Our university laboratory studies spore coatings that swell in damp air and shrink in dry air. For teaching and open days we need a small tabletop rotary engine that runs on evaporating water alone.

1. The drive is our spore coat, about 3 µm thick. On one face of a 25 µm polymer film it bends the film to a radius of about 22 mm in the dampest air, 9.4 mm at middling humidity and 5 mm in the driest.
2. It starts unaided from any position, in room air of 20 to 25 °C and at most 50% humidity. No electricity.
3. It runs for at least one hour on one wetting.
4. One end of the shaft offers a grooved pulley for a rubber band 1.5 mm thick, for later experiments. It normally idles.
5. At work it fits a display case with 150 mm of width, 120 mm of depth along the shaft and 145 mm of height. It stands free on a flat table.
6. Dry mass is at most 150 g, since it travels in hand luggage with other exhibits.
7. Visitors must see the moving parts from the front and the back.
8. Staff stop and re-wet it by hand, without tools. Whatever is removed for this comes away with a pull of at most 20 N, and stays put against an accidental push of 1 N.
9. Whatever the shaft turns in can be replaced without breaking a cemented joint.
10. We need five a year, at no more than €1,500 each including workshop time. There is no further budget for tooling.

The designer's answer:

**What the film can give**

1. *Let gravity do the turning.* A curling film is far too weak to push a crank, but it can move a small weight. I put film strips round a horizontal shaft, each with a weight at its tip. On the damp side they straighten and their weights stand further out, so that side sinks. Between a curl of 45° on the damp side and 120° on the dry side, a weight of 0.015 g shifts about 7 mm. With 180 strips and a sudden change from one to the other, the moment is 0.015 × 7 × 180/π = 6.0 g mm, or 0.059 mN m. The curl lags the air, so I count on about 0.02 mN m in dry air. At 50% humidity, taken as the brief's middling value, the dry side curls only 70°. The shift is then 2 mm and the moment 0.015 × 2 × 180/π = 1.7 g mm, or 0.017 mN m, before any lag. The 0.02 mN m rules everything else.

2. *Five discs, two rings of strips on each.* One disc would give 0.02 / 5 = 0.004 mN m, with no sure margin over bearing friction and leftover imbalance, for which I allow 0.005 on the whole rotor. Discs stand at a pitch of 15.5 mm. A sixth would take the depth from 105 to 120.5 mm, over the limit. A third ring of strips, spaced like the other two, would add 19.5 mm of radius and break the height limit.

3. *24 outer and 12 inner strips a disc.* Outer posts end at 43.5 mm radius, 11.4 mm apart. A strip curled by 120° reaches 5.5 × (1 − cos 120°) + 2.6 × sin 120° = 10.5 mm sideways with its weight. Thirty-six posts would be only 7.6 mm apart, so neighbours would tangle. The inner posts stand in three groups of four between the spokes.

4. *One strip for every post.* It is PET film, 14 × 6 mm, with 1.5 mm in the post, 1 mm in the weight and 11.5 mm free. Quite straight, an inner weight reaches 24 + 11.5 + 2.6 = 38.1 mm, inside the outer ring's 39.2. An outer one reaches 57.6 mm under a top plate at 58.

**Losing almost nothing to friction**

5. *Ball bearings, not plain bores.* The rotor weighs about 14 g by estimate. In a plain bore at a friction of 0.2 it would lose 0.137 N × 1 mm × 0.2 = 0.027 mN m, more than the drive. I buy two shielded R1-4ZZ bearings and run them dry. The shaft is 1.98 mm stainless steel 303, ground to slip through them. It sags about 0.01 mm: 0.137 × 80³ / (48 × 193,000 × 0.75).

6. *Collars that touch only the inner rings.* Each has a 3 mm nose against an inner ring of 3.1 mm. The rear collar sets about 0.35 mm of end float.

7. *Trim weights.* Glue and bores may leave about 0.9 g mm of imbalance, by estimate. Two clips of 0.034 g at about 41 mm radius can correct 2 × 0.034 × 41 = 2.8 g mm.

**Damp on one side, dry on the other**

8. *Wet paper between the discs.* Paper round the rim alone would lie about 30 mm from the inner weights. I line four walls on both faces and the rim as well. Whole papers would hide the damp half of the three middle discs, so all eight wall papers are cut out over the same row of three windows, each 13 mm square. The row reaches from 14.5 to 59.5 mm beside the shaft, and the strips stand between 24 and 57.6 mm from it, so each of them passes the openings. The strips' edges pass the wall paper at 15.5/2 − 0.58 − 3 = 4.2 mm, enough that they don't touch it and stick.

9. *A stepped edge.* Above the shaft the walls reach 9 mm past it toward the dry side, and below they stop 8.5 mm short of it. Strips thus enter and leave the damp early, which offsets their lag. The same step lets the walls slide in over the spacers.

10. *A chamber that slides out.* A fixed chamber with a wick would be simpler, but it couldn't be taken away to stop the engine. Mine stands on two runners in slots of the base, with 0.25 mm of play a side, guided for 58 mm.

11. *Shallow catches.* Two fingers cut in the base hold the runners. Each is 2.5 mm wide, 2 mm thick and 18 mm long to its nub, and bends 0.6 mm: 3 × 3000 × 2.6 × 0.6 / 18³ = 2.4 N. Dry acrylic on acrylic has a friction of 0.6 to 0.8. On a 20° ramp the pair takes 2 × 2.4 × tan(51° to 59°) = 6 to 8 N to release. A 40° ramp would take 14 to 24 N and could break the 20 N limit.

**Clear, light and without tools**

12. *Laser-cut acrylic.* Moulds can't pay at five a year. Filament printing needs none either, but its usual 0.4 mm nozzle is too coarse for the 0.15 mm film slits, and the walls would be cloudy. A laser cuts each slit in one pass. Frame, floor, roof and end walls are 2 mm sheet, discs 1.5 mm. The inner walls are 0.8 mm with windows, to save mass.

13. *A shell formed hot.* Bent cold to its radius, 0.8 mm acrylic would carry 3000 × 0.4 / 63.6 = 19 MPa for good, beside cement and water, and would craze. It is draped hot over a tube and annealed there. A lap strip made likewise doubles it near its upper edge.

14. *S-shaped uprights.* Notches 17 mm deep would leave 8 mm of the 25 mm width. If staff then held the frame by its top while drawing the chamber at 8 N, each upright would see 4 × 115 / 21.3 = 22 MPa at the head of its upper notch, and nearly twice that if the catches took 14 N. They should hold it low, but a hand at the top mustn't snap an upright into sharp edges either. So the notches are 10 mm deep and leave 15 mm: 4 × 115 / 75 = 6 MPa, or 11 MPa at 14 N. Their inside corners are rounded to 3 mm, which keeps the peak there to about one and a half times as much; acrylic breaks at about 70 MPa. The end walls' tongues run in the upper notches, 10 mm long and rounded alike.

**Making**

- Laser: base, uprights, top plate, discs, floor, runners, walls, end walls, roof, weights and trim weights. Disc bores and sleeve seats are reamed, and the edges of the uprights' notches are scraped to a 0.3 mm chamfer on both faces.
- Laser, then hot drape and anneal: shell and lap strip.
- Lathe: ABS sleeves and cross stub (its cross is then drilled and milled), stainless collars, and 29 acrylic spacers held within 0.02 mm so that the discs keep the walls' pitch. The shaft is faced, then ground.
- Cut: film, then coated on one face; absorbent card of chromatography grade, 0.18 mm.
- Bought: bearings, two M1.6 × 2 set screws, and a yellow construction-toy half bush as the pulley.
- There are no cables or hoses.

**Assembly and service**

1. Glue strips and weights into each disc, all coats facing the same way round.
2. Fix the front collar to the shaft. Stack and cement spacers and discs against it, let them cure, and add the rear collar loose.
3. Fit sleeves and bearings to the uprights, pass these over the shaft's ends, set them in the base and cement the top plate.
4. Set the rear collar with a feeler. Glue on the stub and pulley.
5. Balance the rotor in still, even air, then glue the trim weights.
6. Build the chamber: runners, papered walls, roof, lined shell, lap strip, end walls.
7. Wet the paper, let it drain and slide the chamber home, until its roof meets the top plate.

For new bearings, remove the chamber and ease both set screws. The shaft draws out to the front, the discs come out as one drum on the dry side, and the bearings push out of their sleeves.

**Check against the brief**

- Evaporation drive with the given coat: met in layout; 11.5 mm of free film over 70° (1.22 rad) has the given radius of 9.4 mm.
- Self-starting: to be tested; 0.02 mN m against 0.005 by estimate in dry air. At 50% humidity it isn't shown: lag in the same proportion would leave only about 0.006. The curl and the starting moment at 50% have to be measured before release; if they fall short, strips and weights must be resized.
- One hour a wetting: to be tested. About 600 cm² of paper, 0.18 mm thick and three quarters pores, holds 8.1 ml.
- Pulley: met, with a groove 2 mm wide for the 1.5 mm band. In dry air it can pull only (0.02 − 0.005) / 2.9 mm = 5 mN.
- Size: met. Width is 57.6 + 69 = 126.6 mm of 150 with the strips straight, depth 105 mm of 120, height 128.6 mm of 145.
- Standing free: met on a flat table. The shaft lies 25 mm inside the nearer edge of the base, and the chamber stands on its own runners.
- Mass: 100 to 116 g by estimate; to be weighed.
- Visibility: met for the front and rear discs, since both end walls are clear and carry no paper; met for the damp half of the three discs between by the row of three openings, in line on all four walls, where these strips show as they pass. The papers hide the rest of that half. Whether the drive and the hour can spare the three openings has to be tested.
- Pull under 20 N: to be tested; 6 to 8 N worked, perhaps 14 N at the worst friction and fit.
- Hold of 1 N: to be tested wet; even without friction the ramps give 2 × 2.4 × tan 20° = 1.7 N.
- Bearing change: met, with push fits and set screws.
- Cost: not costed. Parts and workshop hours, above all for 360 glued strip ends, have to be added up against €1,500 before release, with the forming tube included, since tooling has no budget. Sheet parts, one strip for all posts, and bought bearings and pulley serve it.

Weak spots I accept: the shallow catches don't draw the chamber home by themselves, so it must be pushed to its stop. Drawn out, it tips at about 10°. A quite straight outer strip clears the top plate by only 0.4 mm.



design.py (build123d, millimetres) builds the pieces and their assembly, and ends with product, the parts list, where each made piece names the folder of its shop programs. Its other words: bodies: what moves as one, the first standing still; joins: how the copies of a body hold; joints: a tree, each at 0 in the pose drawn; holds_by: the pair that keeps a setting, or hand, or load; flexible: thin and springy; stops: copies that meet at the end of a range; followers: pushed along until they touch; order: each copy with the way it comes from, and how far; show: about six seconds of the product at work; comes_out: pulls right out; limbs: a latch, tab or flap that bends as part of its piece; yearly: how many are made in a year; spec: the ratings, loads, sizes and flows of such a product.

FILE: design.py
"""A rotary engine that runs on the evaporation of water.

Five discs on one shaft carry 180 identical spore-coated film strips, each with a weight at its tip.
In the chamber of wet paper the strips straighten, in room air they curl; the weights on the
damp side stand further from the shaft, and that side sinks.
"""
from math import cos, radians, sin, tan

from build123d import *


# Sheet stock
PLATE_T = 2
DISC_T = 1.5
WALL_T = 0.8
PAPER_T = 0.18  # grade 1 chromatography paper
KERF = 0.15
TAB_PLAY = 0.25
LEAD_IN, EDGE_BREAK = 0.3, 0.1

# Frame
AXIS_Z = 68
HEIGHT = 128
CEILING = HEIGHT - PLATE_T
DEPTH = 84
BASE_LEFT, BASE_RIGHT = -25, 41
UPRIGHT_W = 25
FINGER_W = 5
FINGER_PITCH = 2 * FINGER_W
NOTCH_DEPTH, NOTCH_CORNER = 10, 3  # leaves enough width for a hand that holds the frame by its top
UPPER_NOTCH = (10, 48)  # from the axis
LOWER_NOTCH = (-54.5, -10)
SEAT_D = 9

# Ball bearing R1-4ZZ, 5/64 x 1/4 x 9/64 inch
BEARING_BORE = 1.984
BEARING_D = 6.35
BEARING_W = 3.57
INNER_RING_D = 3.1
OUTER_RING_BORE = 5
SHIELD_BORE = 3.3
SHIELD_SUNK = 0.2
BALL_D = 1.2
RACE_PLAY = 0.03
BALL_CIRCLE_R = (INNER_RING_D + OUTER_RING_BORE) / 4

# Bearing sleeve
SLEEVE_D = 10
SLEEVE_LIP = 1.5
SLEEVE_L = SLEEVE_LIP + BEARING_W
LIP_BORE = 5.4
RECESS_D, RECESS_DEPTH = 7.4, 0.5
BEARING_SEAT_D = BEARING_D - 0.03  # a push fit without glue: the soft ABS gives, not the ring
GLUE_PLAY = 0.05

# Shaft, and what is threaded on it. Only the pulley's stub is glued to it: with both set screws eased it draws out
# to the front, the discs come out on the dry side as one drum, and the bearings can be pushed out of their sleeves.
SHAFT_D = 1.98  # ground to slip through the 5/64 inch bore of the bearings
SHAFT_L = 99
SHAFT_FRONT = -55
SHAFT_CHAMFER = 0.3
FLAT_L, FLAT_DEPTH = 3, 0.25  # under each set screw, so that its burr clears the bores
SLIP_BORE = 2
HUB_D = 6
SPACER_T = 2  # turned within 0.02, so that the discs keep the pitch of the chamber's walls
SPACERS_A_GAP = 7
COLLAR_L = 4.5  # the front one is glued to the stack and drives the shaft, the rear one sets the end float
COLLAR_NOSE_D, COLLAR_NOSE_L = 3, 1  # bears on the inner ring alone
SCREW_D, SCREW_L = 1.6, 2  # set screw ISO 4026 M1.6 x 2
SCREW_TIP_D, SCREW_KEY, SCREW_SOCKET = 1.2, 0.7, 0.8
SCREW_AT, SCREW_TILT = 1.4, 10  # leans away from the discs, so that the driver's handle clears the strips

# Technic cross axle and half bush: the pulley for a rubber band
CROSS_SPAN = 4.78
CROSS_ARM = 1.83
CROSS_RELIEF_D = 1  # drilled through each inside corner, so that even a sharp-cornered cross hole passes
CROSS_RELIEF_AT = (CROSS_ARM + CROSS_RELIEF_D * 0.7) / 2
CROSS_CHAMFER = 0.2
BUSH_D = 7.4
BUSH_L = 4
BUSH_SPAN, BUSH_ARM, BUSH_CORNER = 4.8, 1.85, 0.2  # the Technic cross hole
GROOVE_D, GROOVE_W = 5.8, 2
STUB_HUB_D, STUB_HUB_L = 5.5, 6
STUB_BORE, STUB_BORE_L = 2.05, 4  # blind, so that the cross stays solid
STUB_L = STUB_HUB_L + BUSH_L

# Disc
DISCS = 5
DISC_PITCH = DISC_T + SPACERS_A_GAP * SPACER_T
SPOKES = 3
FIRST_SPOKE = 81
DISC_CLOCKING = 360 / SPOKES / DISCS  # set by eye: each disc balances by itself
OUTER_R, INNER_R = 40, 21
RIB_W = 0.8
OUTER_POST_L, POST_W = 3.5, 1.5
INNER_POST_L = 3  # even a quite straight strip keeps its weight 1 mm inside the outer ring
OUTER_POSTS = 24
INNER_POSTS = 4  # between two spokes
INNER_FIRST, INNER_STEP = 12, 27
ROOT_L, TIP_L = 1.5, 1  # the slits in post and weight; the film goes in to the bottom

STRIP_L, STRIP_W = 14, 6
FILM_T, SPORE_T = 0.025, 0.003
FREE_L = STRIP_L - ROOT_L - TIP_L
CURL = 70  # at middling humidity
CURL_R = FREE_L / radians(CURL)
CURL_RANGE = (30, 135)  # from the dampest air to the driest
# The curl that the air gives at each angle round the shaft, anticlockwise from the middle of the chamber; it stays with the chamber, not the rotor
OUTER_CURLS = [(0, 45), (65, 65), (95, 120), (185, 120), (270, 60), (320, 45), (360, 45)]
INNER_CURLS = [(0, 45), (25, 55), (60, 115), (215, 120), (270, 65), (335, 45), (360, 45)]
MIDDLE_CURLS = [(0, 45), (65, 50), (110, 110), (225, 110), (280, 50), (360, 45)]  # between two wet papers they open sooner
# Every slit is radial and holds its strip straight, so in even air all stand alike and the rotor balances.
FLEX_AT = (ROOT_L + LEAD_IN) / 2
WEIGHT_L, WEIGHT_W, WEIGHT_T = 2.6, 2, 2.5  # 0.015 g, sorted by weighing

# Two trim weights of 0.034 g ride on the outer ring of the rear disc. Opposite each other they cancel;
# moved together they take out up to 2.8 g mm in any direction, three times what glue and bores scatter
TRIM_L, TRIM_W = 3.5, 4.5
TRIM_ANGLES = [180 / OUTER_POSTS + side for side in (0, 180)]  # from the first spoke, between two posts

# Chamber
CHAMBER_X, CHAMBER_Z = 5, AXIS_Z - 1.5
CHAMBER_R = 64
WALL_R = CHAMBER_R - WALL_T
SHELL_SPAN = 152
LAP_AT, LAP_SPAN = 68.5, 8
UPPER_EDGE, LOWER_EDGE = -9, 8.5
NOSE_SLOPE_L, NOSE_SLOPE_H = 5, 2.5  # leads the walls under the top plate
STEP_Z = AXIS_Z + 5.5
FLOOR_LEFT, FLOOR_RIGHT = -21, 37
FLOOR_WINDOW_LEFT, FLOOR_WINDOW_RIGHT, FLOOR_WINDOW_W = -5, 7, 54
FLOOR_Z = PLATE_T + 0.3  # clears a thick base
FLOOR_TOP = FLOOR_Z + PLATE_T
SLIDE_PLAY = 0.6  # outlasts two cut edges and a sheet's thickness
SHELL_W = DEPTH - 2 * PLATE_T
GUIDED_W = SHELL_W - 2 * SLIDE_PLAY
WALL_FOOT, END_WALL_FOOT = 19, 26
END_WALL_EDGE = UPRIGHT_W / 2 + 1
WALL_TAB_LEFT, WALL_TAB_W = 11, 6
ROOF_LEFT, ROOF_RIGHT = UPRIGHT_W / 2, 19.5
ROOF_SLOT_L = 3.5
WINDOW, WINDOW_PITCH, WINDOW_BORDER = 13, 16, 4
WINDOW_GRID_X, WINDOW_GRID = 21, (5, 8)
# The row of windows that the papers leave open, from the middle column outward: both rings of strips pass it
OPEN_WINDOWS = [(WINDOW_GRID_X + k * WINDOW_PITCH, CHAMBER_Z + WINDOW_PITCH / 2) for k in range(3)]
PAPER_MARGIN = 1
PAPER_R = WALL_R - PAPER_T
RIM_PAPER_W = 14  # leaves it room to swell
CHAMBER_TRAVEL = 70

# The chamber stands on the table on two runners, which pass through two slots of the base.
# They carry it all the way out, and guide it for 58 mm, as far as its walls are among the dry strips
RUNNER_Y = 31
RUNNER_LEFT, RUNNER_RIGHT = -17, 44
RUNNER_TABS = [(RUNNER_LEFT, -7), (25, 33)]
RUNNER_PLAY = 0.25
SLOT_END = RUNNER_LEFT - SLIDE_PLAY
SLOT_W = PLATE_T + 2 * RUNNER_PLAY
SLOT_FLARE_L, SLOT_FLARE_W = 4, 1.5
SLOT_CORNER = 1

# Catch: a finger of the base beside each slot springs its nub into a gap of the runner; about 7 N draws the chamber out
CATCH_TIP, CATCH_ROOT = -13.9, 7.5
CATCH_W, CATCH_RELIEF = 2.5, 1.5
CATCH_BITE = 0.6
CATCH_Y = RUNNER_Y - SLOT_W / 2  # the finger's face
NUB_H, NUB_FLAT = RUNNER_PLAY + CATCH_BITE, 0.5
NUB_HOLD, NUB_ENTRY = 20, 25  # its two ramps, shallow enough for dry acrylic to slide on acrylic
GAP_LEFT, GAP_L = CATCH_TIP + 0.7, 4  # its edge lies on the ramp when the chamber is home
CATCH_SWING = 3

# Places along the shaft
DISC_Y = [(k - (DISCS - 1) / 2) * DISC_PITCH for k in range(DISCS)]
WALL_Y = [y + DISC_PITCH / 2 for y in DISC_Y[:-1]]
UPRIGHT_Y = (DEPTH - PLATE_T) / 2
COLLAR_Y = DISC_Y[-1] + DISC_T / 2 + SPACER_T  # leaves about 0.35 of end float
SCREW_Y = COLLAR_Y + SCREW_AT
STUB_Y = SHAFT_FRONT + STUB_BORE_L
# The axis of the set screw in its collar, and how far out along it the screw ends when its tip bears on the flat
SCREW_SEAT = Location((0, 0, SCREW_AT), (0, SCREW_TILT - 90, 0))
SCREW_OUT = (SHAFT_D / 2 - FLAT_DEPTH) / cos(radians(SCREW_TILT)) + SCREW_TIP_D / 2 * tan(radians(SCREW_TILT)) + SCREW_L
# The rear face of each spacer: one before the first disc, and seven in each gap
SPACER_Y = [DISC_Y[0] - DISC_T / 2] + [y + DISC_T / 2 + (k + 1) * SPACER_T for y in DISC_Y[:-1] for k in range(SPACERS_A_GAP)]

# Posts of one disc: radius of the tip, and angle from the first spoke
POSTS = [(OUTER_R + OUTER_POST_L, k * 360 / OUTER_POSTS) for k in range(OUTER_POSTS)] + [
    (INNER_R + INNER_POST_L, s * 360 / SPOKES + INNER_FIRST + k * INNER_STEP) for s in range(SPOKES) for k in range(INNER_POSTS)
]

FROM_LEFT = (Align.MIN, Align.CENTER)
FROM_RIGHT = (Align.MAX, Align.CENTER)
FROM_BELOW = (Align.CENTER, Align.MIN)
STANDING = (Align.CENTER, Align.CENTER, Align.MIN)


def box_between(x0, x1, y0, y1):
    """A rectangle from its four sides."""
    with BuildSketch() as field:
        with Locations(((x0 + x1) / 2, (y0 + y1) / 2)):
            Rectangle(x1 - x0, y1 - y0)
    return field.sketch


def runner_slot():
    """The rear slot of the base, with its flared mouth, and the relief that frees its catch."""
    relief_y = CATCH_Y - CATCH_W - CATCH_RELIEF / 2
    crest = CATCH_TIP + NUB_H / tan(radians(NUB_HOLD))
    with BuildSketch() as slot:
        add(box_between(SLOT_END, BASE_RIGHT, CATCH_Y, CATCH_Y + SLOT_W))
        Polygon((BASE_RIGHT - SLOT_FLARE_L, CATCH_Y), (BASE_RIGHT, CATCH_Y - SLOT_FLARE_W),
                (BASE_RIGHT, CATCH_Y + SLOT_W + SLOT_FLARE_W), (BASE_RIGHT - SLOT_FLARE_L, CATCH_Y + SLOT_W), align=None)
        add(box_between(SLOT_END, CATCH_TIP, relief_y - CATCH_RELIEF / 2, CATCH_Y))
        fillet(slot.vertices().group_by(Axis.X)[0], SLOT_CORNER)
        with Locations(((CATCH_TIP + CATCH_ROOT - CATCH_RELIEF) / 2, relief_y)):
            SlotOverall(CATCH_ROOT - CATCH_TIP + CATCH_RELIEF, CATCH_RELIEF)
        Polygon((CATCH_TIP, CATCH_Y), (crest + NUB_FLAT + NUB_H / tan(radians(NUB_ENTRY)), CATCH_Y),
                (crest + NUB_FLAT, CATCH_Y + NUB_H), (crest, CATCH_Y + NUB_H), align=None, mode=Mode.SUBTRACT)
    return slot.sketch


def make_base():
    slot = runner_slot()
    slots = [slot, slot.mirror(Plane.XZ)]
    with BuildPart() as base:
        with BuildSketch():
            add(box_between(BASE_LEFT, BASE_RIGHT, -DEPTH / 2, DEPTH / 2))
            with GridLocations(FINGER_PITCH, 2 * UPRIGHT_Y, 2, 2):
                Rectangle(FINGER_W, PLATE_T, mode=Mode.SUBTRACT)
            add(slots, mode=Mode.SUBTRACT)
        extrude(amount=PLATE_T)
    return base.part


def make_top_plate():
    with BuildPart() as top:
        with BuildSketch():
            Rectangle(UPRIGHT_W, DEPTH)
            with GridLocations(FINGER_PITCH, 2 * UPRIGHT_Y, 2, 2):
                Rectangle(FINGER_W, PLATE_T, mode=Mode.SUBTRACT)
        extrude(amount=PLATE_T)
    return top.part


def make_upright():
    """S-shaped, so that it follows the stepped edge of the chamber."""
    side = UPRIGHT_W / 2
    with BuildPart() as upright:
        with BuildSketch() as outline:
            add(box_between(-side, side, PLATE_T, CEILING))
            with Locations((-FINGER_PITCH / 2, 0), (FINGER_PITCH / 2, 0)):
                Rectangle(FINGER_W - TAB_PLAY, HEIGHT, align=FROM_BELOW)
            corners = outline.vertices().group_by(Axis.Y)
            chamfer(corners[0] + corners[-1], LEAD_IN)
            for edge, (low, high) in ((side, UPPER_NOTCH), (-side, LOWER_NOTCH)):
                with Locations((edge, AXIS_Z + (low + high) / 2)):
                    RectangleRounded(2 * NOTCH_DEPTH, high - low, NOTCH_CORNER, mode=Mode.SUBTRACT)
        extrude(amount=PLATE_T)
        with Locations((0, AXIS_Z, PLATE_T)):
            Hole(SEAT_D / 2)
        chamfer(upright.edges().filter_by(GeomType.CIRCLE), LEAD_IN)
    return upright.part


def make_sleeve():
    """Its lip touches the bearing's outer ring alone."""
    with BuildPart() as sleeve:
        Cylinder(SLEEVE_D / 2, SLEEVE_LIP, align=STANDING)
        Cylinder((SEAT_D - GLUE_PLAY) / 2, SLEEVE_L, align=STANDING)
        with Locations((0, 0, SLEEVE_L)):
            CounterBoreHole(LIP_BORE / 2, BEARING_SEAT_D / 2, BEARING_W)
        Cylinder(RECESS_D / 2, RECESS_DEPTH, align=STANDING, mode=Mode.SUBTRACT)
        chamfer(sleeve.edges().filter_by(GeomType.CIRCLE).group_by(Axis.Z)[-1], LEAD_IN)
    return sleeve.part


def make_outer_ring():
    with BuildPart() as ring:
        Cylinder(BEARING_D / 2, BEARING_W, align=STANDING)
        chamfer(ring.edges().filter_by(GeomType.CIRCLE), EDGE_BREAK)
        Hole(OUTER_RING_BORE / 2)
        with Locations((0, 0, BEARING_W / 2)):
            Torus(BALL_CIRCLE_R, BALL_D / 2 + RACE_PLAY, mode=Mode.SUBTRACT)
        with BuildSketch(Plane.XY.offset(SHIELD_SUNK), Plane.XY.offset(BEARING_W - 2 * SHIELD_SUNK)):
            Circle(OUTER_RING_BORE / 2)
            Circle(SHIELD_BORE / 2, mode=Mode.SUBTRACT)
        extrude(amount=SHIELD_SUNK)
    return ring.part


def make_inner_ring():
    with BuildPart() as ring:
        Cylinder(INNER_RING_D / 2, BEARING_W, align=STANDING)
        with Locations((0, 0, BEARING_W / 2)):
            Torus(BALL_CIRCLE_R, BALL_D / 2)
        Hole(BEARING_BORE / 2)
    return ring.part


def make_shaft():
    with BuildPart() as shaft:
        Cylinder(SHAFT_D / 2, SHAFT_L, align=STANDING)
        chamfer(shaft.edges().filter_by(GeomType.CIRCLE), SHAFT_CHAMFER)
        with Locations(*[(-SHAFT_D / 2, 0, side * SCREW_Y - SHAFT_FRONT) for side in (-1, 1)]):
            Box(2 * FLAT_DEPTH, SHAFT_D, FLAT_L, mode=Mode.SUBTRACT)
    return shaft.part


def make_collar():
    with BuildPart() as collar:
        Cylinder(HUB_D / 2, COLLAR_L - COLLAR_NOSE_L, align=STANDING)
        chamfer(collar.edges().sort_by(Axis.Z)[-1], EDGE_BREAK)
        Cylinder(COLLAR_NOSE_D / 2, COLLAR_L, align=STANDING)
        Hole(SLIP_BORE / 2)
        chamfer(collar.edges().filter_by(GeomType.CIRCLE).group_by(Axis.Z)[-1], EDGE_BREAK)
        with Locations(SCREW_SEAT):
            Cylinder(SCREW_D / 2, HUB_D, align=STANDING, mode=Mode.SUBTRACT)
    return collar.part


def make_set_screw():
    with BuildPart() as screw:
        Cylinder(SCREW_D / 2, SCREW_L, align=(Align.CENTER, Align.CENTER, Align.MAX))
        chamfer(screw.edges().sort_by(Axis.Z)[0], (SCREW_D - SCREW_TIP_D) / 2)
        with BuildSketch():
            RegularPolygon(SCREW_KEY / 2, 6, major_radius=False)
        extrude(amount=-SCREW_SOCKET, mode=Mode.SUBTRACT)
    return screw.part


def make_spacer():
    with BuildPart() as spacer:
        Cylinder(HUB_D / 2, SPACER_T, align=STANDING)
        with Locations((0, 0, SPACER_T)):
            CounterSinkHole(SLIP_BORE / 2, SLIP_BORE / 2 + LEAD_IN, counter_sink_angle=90)
    return spacer.part


def slit_mouth():
    """The vee that leads the film into a slit."""
    with BuildSketch() as mouth:
        RegularPolygon(LEAD_IN + KERF / 2, 4)
    return mouth.sketch


def make_disc():
    """Two rings on three spokes; each post has a slit of one kerf for its strip."""
    mouth = slit_mouth()
    with BuildPart() as disc:
        with BuildSketch():
            for r in (OUTER_R, INNER_R):
                Circle(r)
                Circle(r - RIB_W, mode=Mode.SUBTRACT)
            Circle(HUB_D / 2)
            with PolarLocations(0, SPOKES):
                Rectangle(OUTER_R - RIB_W / 2, RIB_W, align=FROM_LEFT)
            for ring_r, length in ((OUTER_R, OUTER_POST_L), (INNER_R, INNER_POST_L)):
                with Locations(*[Rot(0, 0, angle) * Pos(r, 0) for r, angle in POSTS if r == ring_r + length]):
                    Rectangle(length + RIB_W / 2, POST_W, align=FROM_RIGHT)
                    Rectangle(ROOT_L, KERF, align=FROM_RIGHT, mode=Mode.SUBTRACT)
                    add(mouth, mode=Mode.SUBTRACT)
        extrude(amount=DISC_T)
        with Locations((0, 0, DISC_T)):
            CounterSinkHole(SLIP_BORE / 2, SLIP_BORE / 2 + LEAD_IN, counter_sink_angle=90)
    return disc.part


def make_strip():
    """The origin is the tip of the post. The coat lies on the hollow face; both ends are bare and straight, where the slits hold them."""
    with BuildPart() as film:
        with BuildLine():
            root = Line((-ROOT_L, 0), (0, 0))
            bow = JernArc(root @ 1, root % 1, CURL_R, CURL)
            Line(bow @ 1, bow @ 1 + bow % 1 * TIP_L)
        with BuildSketch(Plane.YZ.offset(-ROOT_L)):
            Rectangle(FILM_T, STRIP_W)
        sweep()
    return film.part


def make_weight():
    mouth = slit_mouth()
    with BuildPart() as weight:
        with BuildSketch():
            Rectangle(WEIGHT_L, WEIGHT_W, align=FROM_LEFT)
            Rectangle(TIP_L, KERF, align=FROM_LEFT, mode=Mode.SUBTRACT)
            add(mouth, mode=Mode.SUBTRACT)
        extrude(amount=WEIGHT_T)
    return weight.part


def make_trim_weight():
    """It straddles the outer ring, and doesn't reach inside it."""
    with BuildPart() as trim:
        with BuildSketch():
            Rectangle(TRIM_L, TRIM_W, align=FROM_LEFT)
            Rectangle(RIB_W, DISC_T + TAB_PLAY, align=FROM_LEFT, mode=Mode.SUBTRACT)
        extrude(amount=PLATE_T)
    return trim.part


def make_cross_stub():
    with BuildPart() as stub:
        Cylinder(CROSS_SPAN / 2, STUB_L, align=STANDING)
        chamfer(stub.edges().sort_by(Axis.Z)[-1], CROSS_CHAMFER)
        with BuildSketch():
            Rectangle(BUSH_D, CROSS_ARM)
            Rectangle(CROSS_ARM, BUSH_D)
            with GridLocations(2 * CROSS_RELIEF_AT, 2 * CROSS_RELIEF_AT, 2, 2):
                Circle(CROSS_RELIEF_D / 2, mode=Mode.SUBTRACT)
        extrude(amount=STUB_L, mode=Mode.INTERSECT)
        Cylinder(STUB_HUB_D / 2, STUB_HUB_L, align=STANDING)
        with Locations(-Plane.XY):
            CounterSinkHole(STUB_BORE / 2, STUB_BORE / 2 + LEAD_IN, STUB_BORE_L, counter_sink_angle=90)
    return stub.part


def make_half_bush():
    with BuildPart() as bush:
        Cylinder(BUSH_D / 2, BUSH_L, align=STANDING)
        chamfer(bush.edges().filter_by(GeomType.CIRCLE), LEAD_IN / 2)
        with Locations((0, 0, BUSH_L / 2)):
            Torus((GROOVE_D + GROOVE_W) / 2, GROOVE_W / 2, mode=Mode.SUBTRACT)
        with BuildSketch() as hole:
            Rectangle(BUSH_D, BUSH_ARM)
            Rectangle(BUSH_ARM, BUSH_D)
            fillet(hole.vertices().sort_by_distance((0, 0, 0))[:4], BUSH_CORNER)
            Circle(BUSH_SPAN / 2, mode=Mode.INTERSECT)
        extrude(amount=BUSH_L, mode=Mode.SUBTRACT)
    return bush.part


def stepped_round(r, margin=0.0):
    """A round, flat above and below, with the stepped edge that passes over the spacers."""
    left, top = UPPER_EDGE + margin, CEILING - margin
    with BuildSketch() as field:
        add(box_between(left, CHAMBER_X + r, FLOOR_TOP + margin, top))
        Polygon((left, top), (left, top - NOSE_SLOPE_H), (left + NOSE_SLOPE_L, top), align=None, mode=Mode.SUBTRACT)
        add(box_between(UPPER_EDGE, LOWER_EDGE + margin, 0, STEP_Z + margin), mode=Mode.SUBTRACT)
        with Locations((CHAMBER_X, CHAMBER_Z)):
            Circle(r, mode=Mode.INTERSECT)
    return field.sketch


def make_wall():
    """A lattice that carries a paper on each face. A tab enters the floor, a corner the roof."""
    with BuildSketch() as windows:
        with Locations((WINDOW_GRID_X, CHAMBER_Z)):
            with GridLocations(WINDOW_PITCH, WINDOW_PITCH, *WINDOW_GRID):
                Rectangle(WINDOW, WINDOW)
        add(stepped_round(WALL_R - WINDOW_BORDER, WINDOW_BORDER), mode=Mode.INTERSECT)
    with BuildPart() as wall:
        with BuildSketch() as outline:
            add(box_between(ROOF_RIGHT - ROOF_SLOT_L + TAB_PLAY, CHAMBER_X + WALL_R, CHAMBER_Z, HEIGHT))
            with Locations((CHAMBER_X, CHAMBER_Z)):
                Circle(WALL_R, mode=Mode.INTERSECT)
            add(stepped_round(WALL_R))
            add(box_between(UPPER_EDGE, ROOF_LEFT, CEILING - SLIDE_PLAY, HEIGHT), mode=Mode.SUBTRACT)
            add(box_between(LOWER_EDGE, WALL_FOOT, FLOOR_TOP, STEP_Z))
            add(box_between(WALL_TAB_LEFT + TAB_PLAY, WALL_TAB_LEFT + WALL_TAB_W, FLOOR_Z + TAB_PLAY, FLOOR_TOP))
            chamfer(outline.vertices().group_by(Axis.Y)[0], LEAD_IN)
        extrude(amount=WALL_T)
        extrude([pane for pane in windows.faces() if pane.area > WINDOW**2 / 4], amount=WALL_T, mode=Mode.SUBTRACT)
    return wall.part


def make_end_wall():
    """Left bare, so that the strips can be watched; the hand grips it. Its tongue runs in the upper notch of the upright."""
    low, high = (AXIS_Z + z for z in UPPER_NOTCH)
    with BuildPart() as wall:
        with BuildSketch() as outline:
            with Locations((CHAMBER_X, CHAMBER_Z)):
                Circle(CHAMBER_R)
            add(box_between(END_WALL_EDGE, CHAMBER_X + CHAMBER_R, FLOOR_Z, HEIGHT), mode=Mode.INTERSECT)
            add(box_between(END_WALL_EDGE, ROOF_RIGHT, CEILING, HEIGHT), mode=Mode.SUBTRACT)
            add(box_between(END_WALL_EDGE, END_WALL_FOOT, FLOOR_Z, low))
            add(box_between(END_WALL_EDGE - NOTCH_DEPTH, END_WALL_EDGE, low + SLIDE_PLAY, high - SLIDE_PLAY))
            fillet(outline.vertices().group_by(Axis.X)[0], NOTCH_CORNER)
        extrude(amount=PLATE_T)
    return wall.part


def make_wall_paper():
    """Cut out over one row of windows, so that the strips between the walls show as they pass."""
    with BuildPart() as paper:
        with BuildSketch():
            add(stepped_round(PAPER_R, PAPER_MARGIN))
            with Locations(*OPEN_WINDOWS):
                Rectangle(WINDOW, WINDOW, mode=Mode.SUBTRACT)
        extrude(amount=PAPER_T)
    return paper.part


def band(r, thickness, width, span):
    """A sheet bent round the z axis, with the inner radius r, reaching equally to both sides of +x."""
    with BuildPart() as bent:
        with BuildSketch(Plane.XZ.rotated((0, 0, -span / 2))):
            with Locations((r, 0)):
                Rectangle(thickness, width, align=FROM_LEFT)
        revolve(axis=Axis.Z, revolution_arc=span)
    return bent.part


def make_shell():
    """Cast sheet, drape-formed hot and annealed on its form before it is cemented: it keeps this curve with nothing holding it."""
    return band(WALL_R, WALL_T, SHELL_W, SHELL_SPAN)


def make_lap_strip():
    """It doubles the upper edge of the shell, and is formed hot and annealed like it."""
    return band(CHAMBER_R, WALL_T, SHELL_W, LAP_SPAN)


def make_rim_paper():
    return band(PAPER_R, PAPER_T, RIM_PAPER_W, SHELL_SPAN)


def make_floor():
    """A comb for the tabs of the walls; it passes over the base, between the uprights."""
    with BuildPart() as floor:
        with BuildSketch() as outline:
            for left, width in ((FLOOR_LEFT, GUIDED_W), (END_WALL_EDGE, SHELL_W), (END_WALL_FOOT + TAB_PLAY, DEPTH)):
                add(box_between(left, FLOOR_RIGHT, -width / 2, width / 2))
            chamfer(outline.vertices().group_by(Axis.X)[0], PLATE_T / 2)
            with Locations(*[(FLOOR_RIGHT, y) for y in WALL_Y]):
                Rectangle(FLOOR_RIGHT - WALL_TAB_LEFT, WALL_T + TAB_PLAY, align=FROM_RIGHT, mode=Mode.SUBTRACT)
            add(box_between(FLOOR_WINDOW_LEFT, FLOOR_WINDOW_RIGHT, -FLOOR_WINDOW_W / 2, FLOOR_WINDOW_W / 2), mode=Mode.SUBTRACT)
            for left, right in RUNNER_TABS:
                with Locations(*[((left + right) / 2, side * RUNNER_Y) for side in (-1, 1)]):
                    Rectangle(right - left + TAB_PLAY, PLATE_T + TAB_PLAY, mode=Mode.SUBTRACT)
        extrude(amount=PLATE_T)
    return floor.part


def make_runner():
    """It stands on edge under the floor, with two tabs in it; the gap behind its nose takes the catch."""
    with BuildPart() as runner:
        with BuildSketch() as outline:
            add(box_between(RUNNER_LEFT, RUNNER_RIGHT, 0, FLOOR_Z))
            for left, right in RUNNER_TABS:
                add(box_between(left, right, FLOOR_Z, FLOOR_TOP))
            corners = outline.vertices().group_by(Axis.Y)
            chamfer(corners[0] + corners[-1], LEAD_IN)
            add(box_between(GAP_LEFT, GAP_LEFT + GAP_L, 0, FLOOR_Z), mode=Mode.SUBTRACT)
        extrude(amount=PLATE_T)
    return runner.part


def make_roof():
    """A comb that spaces the walls, and stops the chamber against the top plate."""
    with BuildPart() as roof:
        with BuildSketch():
            for left, width in ((ROOF_LEFT, GUIDED_W), (END_WALL_EDGE, DEPTH)):
                add(box_between(left, ROOF_RIGHT, -width / 2, width / 2))
            with Locations(*[(ROOF_RIGHT, y) for y in WALL_Y]):
                Rectangle(ROOF_SLOT_L, WALL_T + TAB_PLAY, align=FROM_RIGHT, mode=Mode.SUBTRACT)
        extrude(amount=PLATE_T)
    return roof.part


def upended(y, thickness=0.0, x=0.0, z=0.0):
    """The place of a flat piece that stands square to the shaft, with its middle plane at y."""
    return Location((x, y + thickness / 2, z), (90, 0, 0))


def on_shaft(y, way=-1):
    """The place of a round piece that starts at y and reaches forward (-1) or back (+1)."""
    return Location((0, y, AXIS_Z), (-90 * way, 0, 0))


def lean(k, r, angle):
    """The angle of the flexure of a strip on disc k, in the air at that place round the shaft."""
    curls = MIDDLE_CURLS if 0 < k < DISCS - 1 else OUTER_CURLS if r > OUTER_R else INNER_CURLS
    angle %= 360
    (a0, c0), (a1, c1) = next(pair for pair in zip(curls, curls[1:]) if angle < pair[1][0])
    curl = c0 + (c1 - c0) * (angle - a0) / (a1 - a0)
    return (curl - CURL) / 2


def on_disc(k, r, angle):
    return on_shaft(DISC_Y[k]) * Rot(0, 0, angle) * Pos(r, 0)


def flex_point(k, r, angle):
    return on_disc(k, r - FLEX_AT, angle)


def strip_place(*post):
    return flex_point(*post) * Rot(0, 0, lean(*post)) * Pos(FLEX_AT, 0)


STRIP_TIP = Location((CURL_R * sin(radians(CURL)), CURL_R * (1 - cos(radians(CURL))), -WEIGHT_T / 2), (0, 0, CURL))
SPOKE_ANGLE = [FIRST_SPOKE + k * DISC_CLOCKING for k in range(DISCS)]
# Every post of the rotor: disc, radius, angle
ALL_POSTS = [(k, r, SPOKE_ANGLE[k] + angle) for k in range(DISCS) for r, angle in POSTS]
SCREW_PLACES = [on_shaft(side * COLLAR_Y, side) * SCREW_SEAT * Pos(0, 0, SCREW_OUT) for side in (-1, 1)]
TRIM_PLACES = [on_disc(DISCS - 1, OUTER_R - RIB_W, SPOKE_ANGLE[-1] + angle) * Rot(90, 0, 0) * Pos(0, 0, -PLATE_T / 2) for angle in TRIM_ANGLES]


def copies(piece, count):
    return [f"{piece}-{n + 1}" for n in range(count)]


def put(names, way, travel):
    return {"put": names, "from": way, "travel": travel}


FRONT, BACK, ABOVE, BELOW, LEFT, RIGHT = [0, -1, 0], [0, 1, 0], [0, 0, 1], [0, 0, -1], [-1, 0, 0], [1, 0, 0]
DISC_COPIES = copies("Disc", DISCS)
SPACER_COPIES = copies("Spacer", len(SPACER_Y))
RUNNER_COPIES = copies("Runner", 2)
TRIM_COPIES = copies("Trim weight", len(TRIM_ANGLES))
WALL_COPIES = copies("Wall", len(WALL_Y))
END_WALL_COPIES = copies("End wall", 2)
WALL_PAPER_COPIES = copies("Wall paper", 2 * len(WALL_Y))
RIM_PAPER_COPIES = copies("Rim paper", DISCS)

# The 180 actuators: a strip and its weight, on the flexure between them and the disc
ACTUATORS = [
    {"strip": f"Strip-{n}", "weight": f"Weight-{n}", "body": f"actuator {n}", "joint": f"curl {n}", "post": post}
    for n, post in enumerate(ALL_POSTS, 1)
]


def gap_spacers(k):
    """The spacers behind disc k."""
    return SPACER_COPIES[1 + k * SPACERS_A_GAP:1 + (k + 1) * SPACERS_A_GAP]


# What is cemented face to face into one drum, from front to back
STACK = [SPACER_COPIES[0], *[name for k in range(DISCS) for name in (DISC_COPIES[k], *gap_spacers(k))]]


def flexure(actuator):
    """All have the same range; it is counted from where the air holds each one."""
    return {
        "name": actuator["joint"], "type": "hinge", "on": "rotor", "moves": actuator["body"],
        "at": list(flex_point(*actuator["post"]).position), "axis": FRONT,
        "range": [(curl - CURL) / 2 - lean(*actuator["post"]) for curl in CURL_RANGE], "flexes": actuator["strip"], "holds_by": "load",
    }


def catch(n, side):
    """A finger of the base, which bends away from its runner."""
    near, far = sorted(side * y for y in (CATCH_Y - CATCH_W - CATCH_RELIEF / 2, RUNNER_Y))
    return {
        "name": f"catch {n}", "of": "Base-1", "box": [[CATCH_TIP - 1, near, -1], [CATCH_ROOT - CATCH_RELIEF, far, PLATE_T + 1]],
        "at": [CATCH_ROOT - CATCH_RELIEF, side * (CATCH_Y - CATCH_W / 2), PLATE_T / 2], "axis": [0, 0, side], "range": [0, CATCH_SWING],
    }


def running(turned):
    """The rotor turned clockwise, with each strip bent as the air is at its new place."""
    return {"rotor": turned} | {a["joint"]: lean(*a["post"][:2], a["post"][2] - turned) - lean(*a["post"]) for a in ACTUATORS}


def disc_steps(k):
    """A disc is dressed on the bench, slid on the shaft, and followed by its spacers.

    For dressing it lies on a 2.25 mm riser, so that strips which stand on the bench are centred in their slits;
    each is glued to the same flank of its slit, with its coat facing anticlockwise. The weights lie on a 1.75 mm riser.
    """
    own = [a for a in ACTUATORS if a["post"][0] == k]
    return [
        {"group": f"wheel {k + 1}", "steps": [
            {"put": [DISC_COPIES[k]]},
            put([a["strip"] for a in own], FRONT, STRIP_W),
            put([a["weight"] for a in own], FRONT, STRIP_W),
        ]},
        put([f"@wheel {k + 1}"], BACK, SHAFT_L),
        *[put([name], BACK, SHAFT_L) for name in gap_spacers(k)],
    ]


def trim_step(name, place):
    """Balancing, in the mill's own bearings and in still, even air: the trim weights are tacked on, moved from gap to gap
    toward the light side until the rotor rests at any angle, and then glued."""
    outward = place.x_axis.direction
    return {"put": [name], "path": [list(outward * 2 * RIB_W), [0, STRIP_W, 0], list(outward * STRIP_L)]}


def pedestal_steps(n, inward):
    """An upright gets its sleeve and bearing, and goes over the end of the shaft."""
    outward = [-v for v in inward]
    return [
        {"group": f"pedestal {n}", "steps": [
            {"put": [f"Upright-{n}"]},
            put([f"Sleeve-{n}"], outward, 10),
            put([f"Outer ring-{n}", f"Inner ring-{n}"], inward, 10),
        ]},
        put([f"@pedestal {n}"], outward, 30),
    ]


def wall_steps(n):
    """A wall is papered on both faces, and stood in the floor."""
    return [
        {"group": f"papered wall {n + 1}", "steps": [
            {"put": [WALL_COPIES[n]]},
            put([WALL_PAPER_COPIES[2 * n]], FRONT, 10),
            put([WALL_PAPER_COPIES[2 * n + 1]], BACK, 10),
        ]},
        put([f"@papered wall {n + 1}"], ABOVE, 10),
    ]


BEARING = {"bought": "ball bearing R1-4ZZ 5/64 x 1/4 x 9/64 inch, stainless, shielded, run dry", "finish": "stainless steel", "material": "stainless steel 420"}

if __name__ == "__main__":
    upright, sleeve, outer_ring, inner_ring = make_upright(), make_sleeve(), make_outer_ring(), make_inner_ring()
    disc, spacer, collar, set_screw = make_disc(), make_spacer(), make_collar(), make_set_screw()
    strip, weight, trim_weight, runner = make_strip(), make_weight(), make_trim_weight(), make_runner()
    wall, end_wall, wall_paper, rim_paper = make_wall(), make_end_wall(), make_wall_paper(), make_rim_paper()
    assembly = Compound(children=[
        Location((0, 0, 0)) * make_base(),  # Base-1
        *[upended(side * UPRIGHT_Y, PLATE_T) * upright for side in (-1, 1)],  # Upright
        Location((0, 0, CEILING)) * make_top_plate(),  # Top plate-1
        *[on_shaft(side * (DEPTH / 2 + SLEEVE_LIP), -side) * sleeve for side in (-1, 1)],  # Sleeve
        *[on_shaft(side * DEPTH / 2, -side) * outer_ring for side in (-1, 1)],  # Outer ring
        *[on_shaft(side * DEPTH / 2, -side) * inner_ring for side in (-1, 1)],  # Inner ring
        on_shaft(SHAFT_FRONT, 1) * make_shaft(),  # Shaft-1
        *[on_shaft(y + DISC_T / 2) * Rot(0, 0, angle) * disc for y, angle in zip(DISC_Y, SPOKE_ANGLE)],  # Disc
        *[on_shaft(y) * spacer for y in SPACER_Y],  # Spacer
        *[on_shaft(side * COLLAR_Y, side) * collar for side in (-1, 1)],  # Collar
        *[place * set_screw for place in SCREW_PLACES],  # Set screw
        on_shaft(STUB_Y) * make_cross_stub(),  # Cross stub-1
        on_shaft(STUB_Y - STUB_HUB_L) * make_half_bush(),  # Half bush-1
        *[strip_place(*post) * strip for post in ALL_POSTS],  # Strip
        *[strip_place(*post) * STRIP_TIP * weight for post in ALL_POSTS],  # Weight
        *[place * trim_weight for place in TRIM_PLACES],  # Trim weight
        Location((0, 0, FLOOR_Z)) * make_floor(),  # Floor-1
        *[upended(side * RUNNER_Y, PLATE_T) * runner for side in (-1, 1)],  # Runner
        *[upended(y, WALL_T) * wall for y in WALL_Y],  # Wall
        *[upended(side * UPRIGHT_Y, PLATE_T) * end_wall for side in (-1, 1)],  # End wall
        Location((0, 0, CEILING)) * make_roof(),  # Roof-1
        upended(0, x=CHAMBER_X, z=CHAMBER_Z) * make_shell(),  # Shell-1
        upended(0, x=CHAMBER_X, z=CHAMBER_Z) * Rot(0, 0, LAP_AT) * make_lap_strip(),  # Lap strip-1
        *[upended(y + side * (WALL_T + PAPER_T) / 2, PAPER_T) * wall_paper for y in WALL_Y for side in (-1, 1)],  # Wall paper
        *[upended(y, x=CHAMBER_X, z=CHAMBER_Z) * rim_paper for y in DISC_Y],  # Rim paper
    ])

# There are no electrics: the supply is the water in the paper, and the strips are the motor.
# Their weights turn the rotor clockwise, seen from the pulley, with about 0.02 mN m; the bearings and what imbalance the trimming leaves take under 0.005.
product = {
    "name": "(evaporation-driven rotary engine)",
    "yearly": 5,
    "pieces": {
        "Base": {"folder": "base", "material": "acrylic", "finish": "clear"},
        "Upright": {"folder": "upright", "material": "acrylic", "finish": "clear"},
        "Top plate": {"folder": "top_plate", "material": "acrylic", "finish": "clear"},
        "Sleeve": {"folder": "sleeve", "material": "ABS", "finish": "black plastic"},
        "Outer ring": BEARING | {"grams": 0.45},
        "Inner ring": BEARING | {"grams": 0.15},
        "Shaft": {"folder": "shaft", "material": "stainless steel 303", "finish": "stainless steel"},
        "Disc": {"folder": "disc", "material": "acrylic", "finish": "clear"},
        "Spacer": {"folder": "spacer", "material": "acrylic", "finish": "clear"},
        "Collar": {"folder": "collar", "material": "stainless steel 303", "finish": "stainless steel"},
        "Set screw": {"bought": "ISO4026 M1.6x2", "material": "stainless steel 304", "finish": "stainless steel"},
        "Cross stub": {"folder": "cross_stub", "material": "ABS", "finish": "#5b5660 plastic"},
        "Half bush": {"bought": "LEGO Technic half bush 32123", "material": "ABS", "finish": "#e3a800 plastic", "grams": 0.1},
        "Strip": {"folder": "strip", "material": "PET", "finish": "#d9951e plastic", "flexible": True},
        "Weight": {"folder": "weight", "material": "acrylic", "finish": "#14246e plastic"},
        "Trim weight": {"folder": "trim_weight", "material": "acrylic", "finish": "clear"},
        "Floor": {"folder": "floor", "material": "acrylic", "finish": "clear"},
        "Runner": {"folder": "runner", "material": "acrylic", "finish": "clear"},
        "Wall": {"folder": "wall", "material": "acrylic", "finish": "clear"},
        "End wall": {"folder": "end_wall", "material": "acrylic", "finish": "clear"},
        "Roof": {"folder": "roof", "material": "acrylic", "finish": "clear"},
        "Shell": {"folder": "shell", "material": "acrylic", "finish": "clear"},
        "Lap strip": {"folder": "lap_strip", "material": "acrylic", "finish": "clear"},
        "Wall paper": {"folder": "wall_paper", "material": "card", "finish": "#c8bbb3 paper"},
        "Rim paper": {"folder": "rim_paper", "material": "card", "finish": "#c8bbb3 paper"},
    },
    "bodies": {
        "frame": ["Base-1", "Top plate-1", *copies("Upright", 2), *copies("Sleeve", 2), *copies("Outer ring", 2)],
        "rotor": ["Shaft-1", *copies("Inner ring", 2), *copies("Collar", 2), *copies("Set screw", 2), *STACK, *TRIM_COPIES,
                  "Cross stub-1", "Half bush-1"],
        "chamber": ["Floor-1", "Roof-1", "Shell-1", "Lap strip-1", *RUNNER_COPIES, *WALL_COPIES, *END_WALL_COPIES,
                    *WALL_PAPER_COPIES, *RIM_PAPER_COPIES],
        **{a["body"]: [a["strip"], a["weight"]] for a in ACTUATORS},
    },
    "joins": [
        *[[f"Upright-{n}", plate, "glue"] for n in (1, 2) for plate in ("Base-1", "Top plate-1", f"Sleeve-{n}")],
        *[[f"Outer ring-{n}", f"Sleeve-{n}", "press"] for n in (1, 2)],
        # The shaft only centres the stack, whose joints have cured before a bearing comes near
        *[[name, behind, "glue"] for name, behind in zip(["Collar-1", *STACK], STACK)],
        *[[name, DISC_COPIES[-1], "glue"] for name in TRIM_COPIES],
        ["Cross stub-1", "Shaft-1", "glue"],
        ["Half bush-1", "Cross stub-1", "glue"],
        *[[a["strip"], held, "glue"] for a in ACTUATORS for held in (DISC_COPIES[a["post"][0]], a["weight"])],
        *[[name, held, "glue"] for name in WALL_COPIES + END_WALL_COPIES for held in ("Floor-1", "Roof-1", "Shell-1")],
        *[[name, WALL_COPIES[n // 2], "glue"] for n, name in enumerate(WALL_PAPER_COPIES)],
        *[[name, "Shell-1", "glue"] for name in [*RIM_PAPER_COPIES, "Lap strip-1"]],
        *[[name, "Floor-1", "glue"] for name in RUNNER_COPIES],
    ],
    "joints": [
        {"name": "rotor", "type": "hinge", "on": "frame", "moves": "rotor", "at": [0, 0, AXIS_Z], "axis": BACK, "holds_by": "load"},
        # The chamber is drawn out over the table, and laid on an end wall to be wetted
        {"name": "chamber", "type": "slide", "on": "frame", "moves": "chamber", "at": [END_WALL_EDGE, 0, PLATE_T], "axis": RIGHT,
         "range": [0, CHAMBER_TRAVEL], "comes_out": True, "holds_by": ["catch 1", "Runner-1"]},
        *[flexure(a) for a in ACTUATORS],
    ],
    "limbs": [catch(1, -1), catch(2, 1)],
    "followers": [{"joint": f"catch {n}", "between": [f"catch {n}", f"Runner-{n}"], "toward": -1} for n in (1, 2)],
    "stops": [{"joint": "chamber", "at": 0, "between": ["Roof-1", "Top plate-1"]}],
    "order": [
        {"put": ["Base-1"]},
        {"group": "mill", "steps": [
            {"put": ["Shaft-1"]},
            put(["Collar-1"], FRONT, 40),
            put(["Set screw-1"], list(SCREW_PLACES[0].z_axis.direction), 5),
            put([STACK[0]], BACK, SHAFT_L),
            *[step for k in range(DISCS) for step in disc_steps(k)],
            put(["Collar-2"], BACK, 20),
            *pedestal_steps(1, BACK),
            *pedestal_steps(2, FRONT),
        ]},
        put(["@mill"], ABOVE, 10),
        put(["Top plate-1"], ABOVE, 10),
        put(["Set screw-2"], list(SCREW_PLACES[1].z_axis.direction), 60),  # tightened with a feeler between the rear collar and its bearing
        put(["Cross stub-1"], FRONT, 15),
        put(["Half bush-1"], FRONT, 10),
        *[trim_step(name, place) for name, place in zip(TRIM_COPIES, TRIM_PLACES)],
        {"group": "chamber", "steps": [
            {"put": ["Floor-1"]},
            put(RUNNER_COPIES, BELOW, 5),
            *[step for n in range(len(WALL_Y)) for step in wall_steps(n)],
            put(["Roof-1"], ABOVE, 10),
            {"group": "lined shell", "steps": [{"put": ["Shell-1"]}, put(RIM_PAPER_COPIES, LEFT, 55)]},
            put(["@lined shell"], RIGHT, 55),
            put(["Lap strip-1"], ABOVE, 10),
            put(["End wall-1"], FRONT, 10),
            put(["End wall-2"], BACK, 10),
        ]},
        put(["@chamber"], RIGHT, CHAMBER_TRAVEL),
    ],
    "show": [
        {"move": {"chamber": CHAMBER_TRAVEL / 2}, "seconds": 0.7},
        {"move": {"chamber": 0}, "seconds": 0.7},
        *[{"move": running(turned), "seconds": 0.4, "steady": True} for turned in range(15, 181, 15)],
    ],
    "spec": {"grams": 115},
}
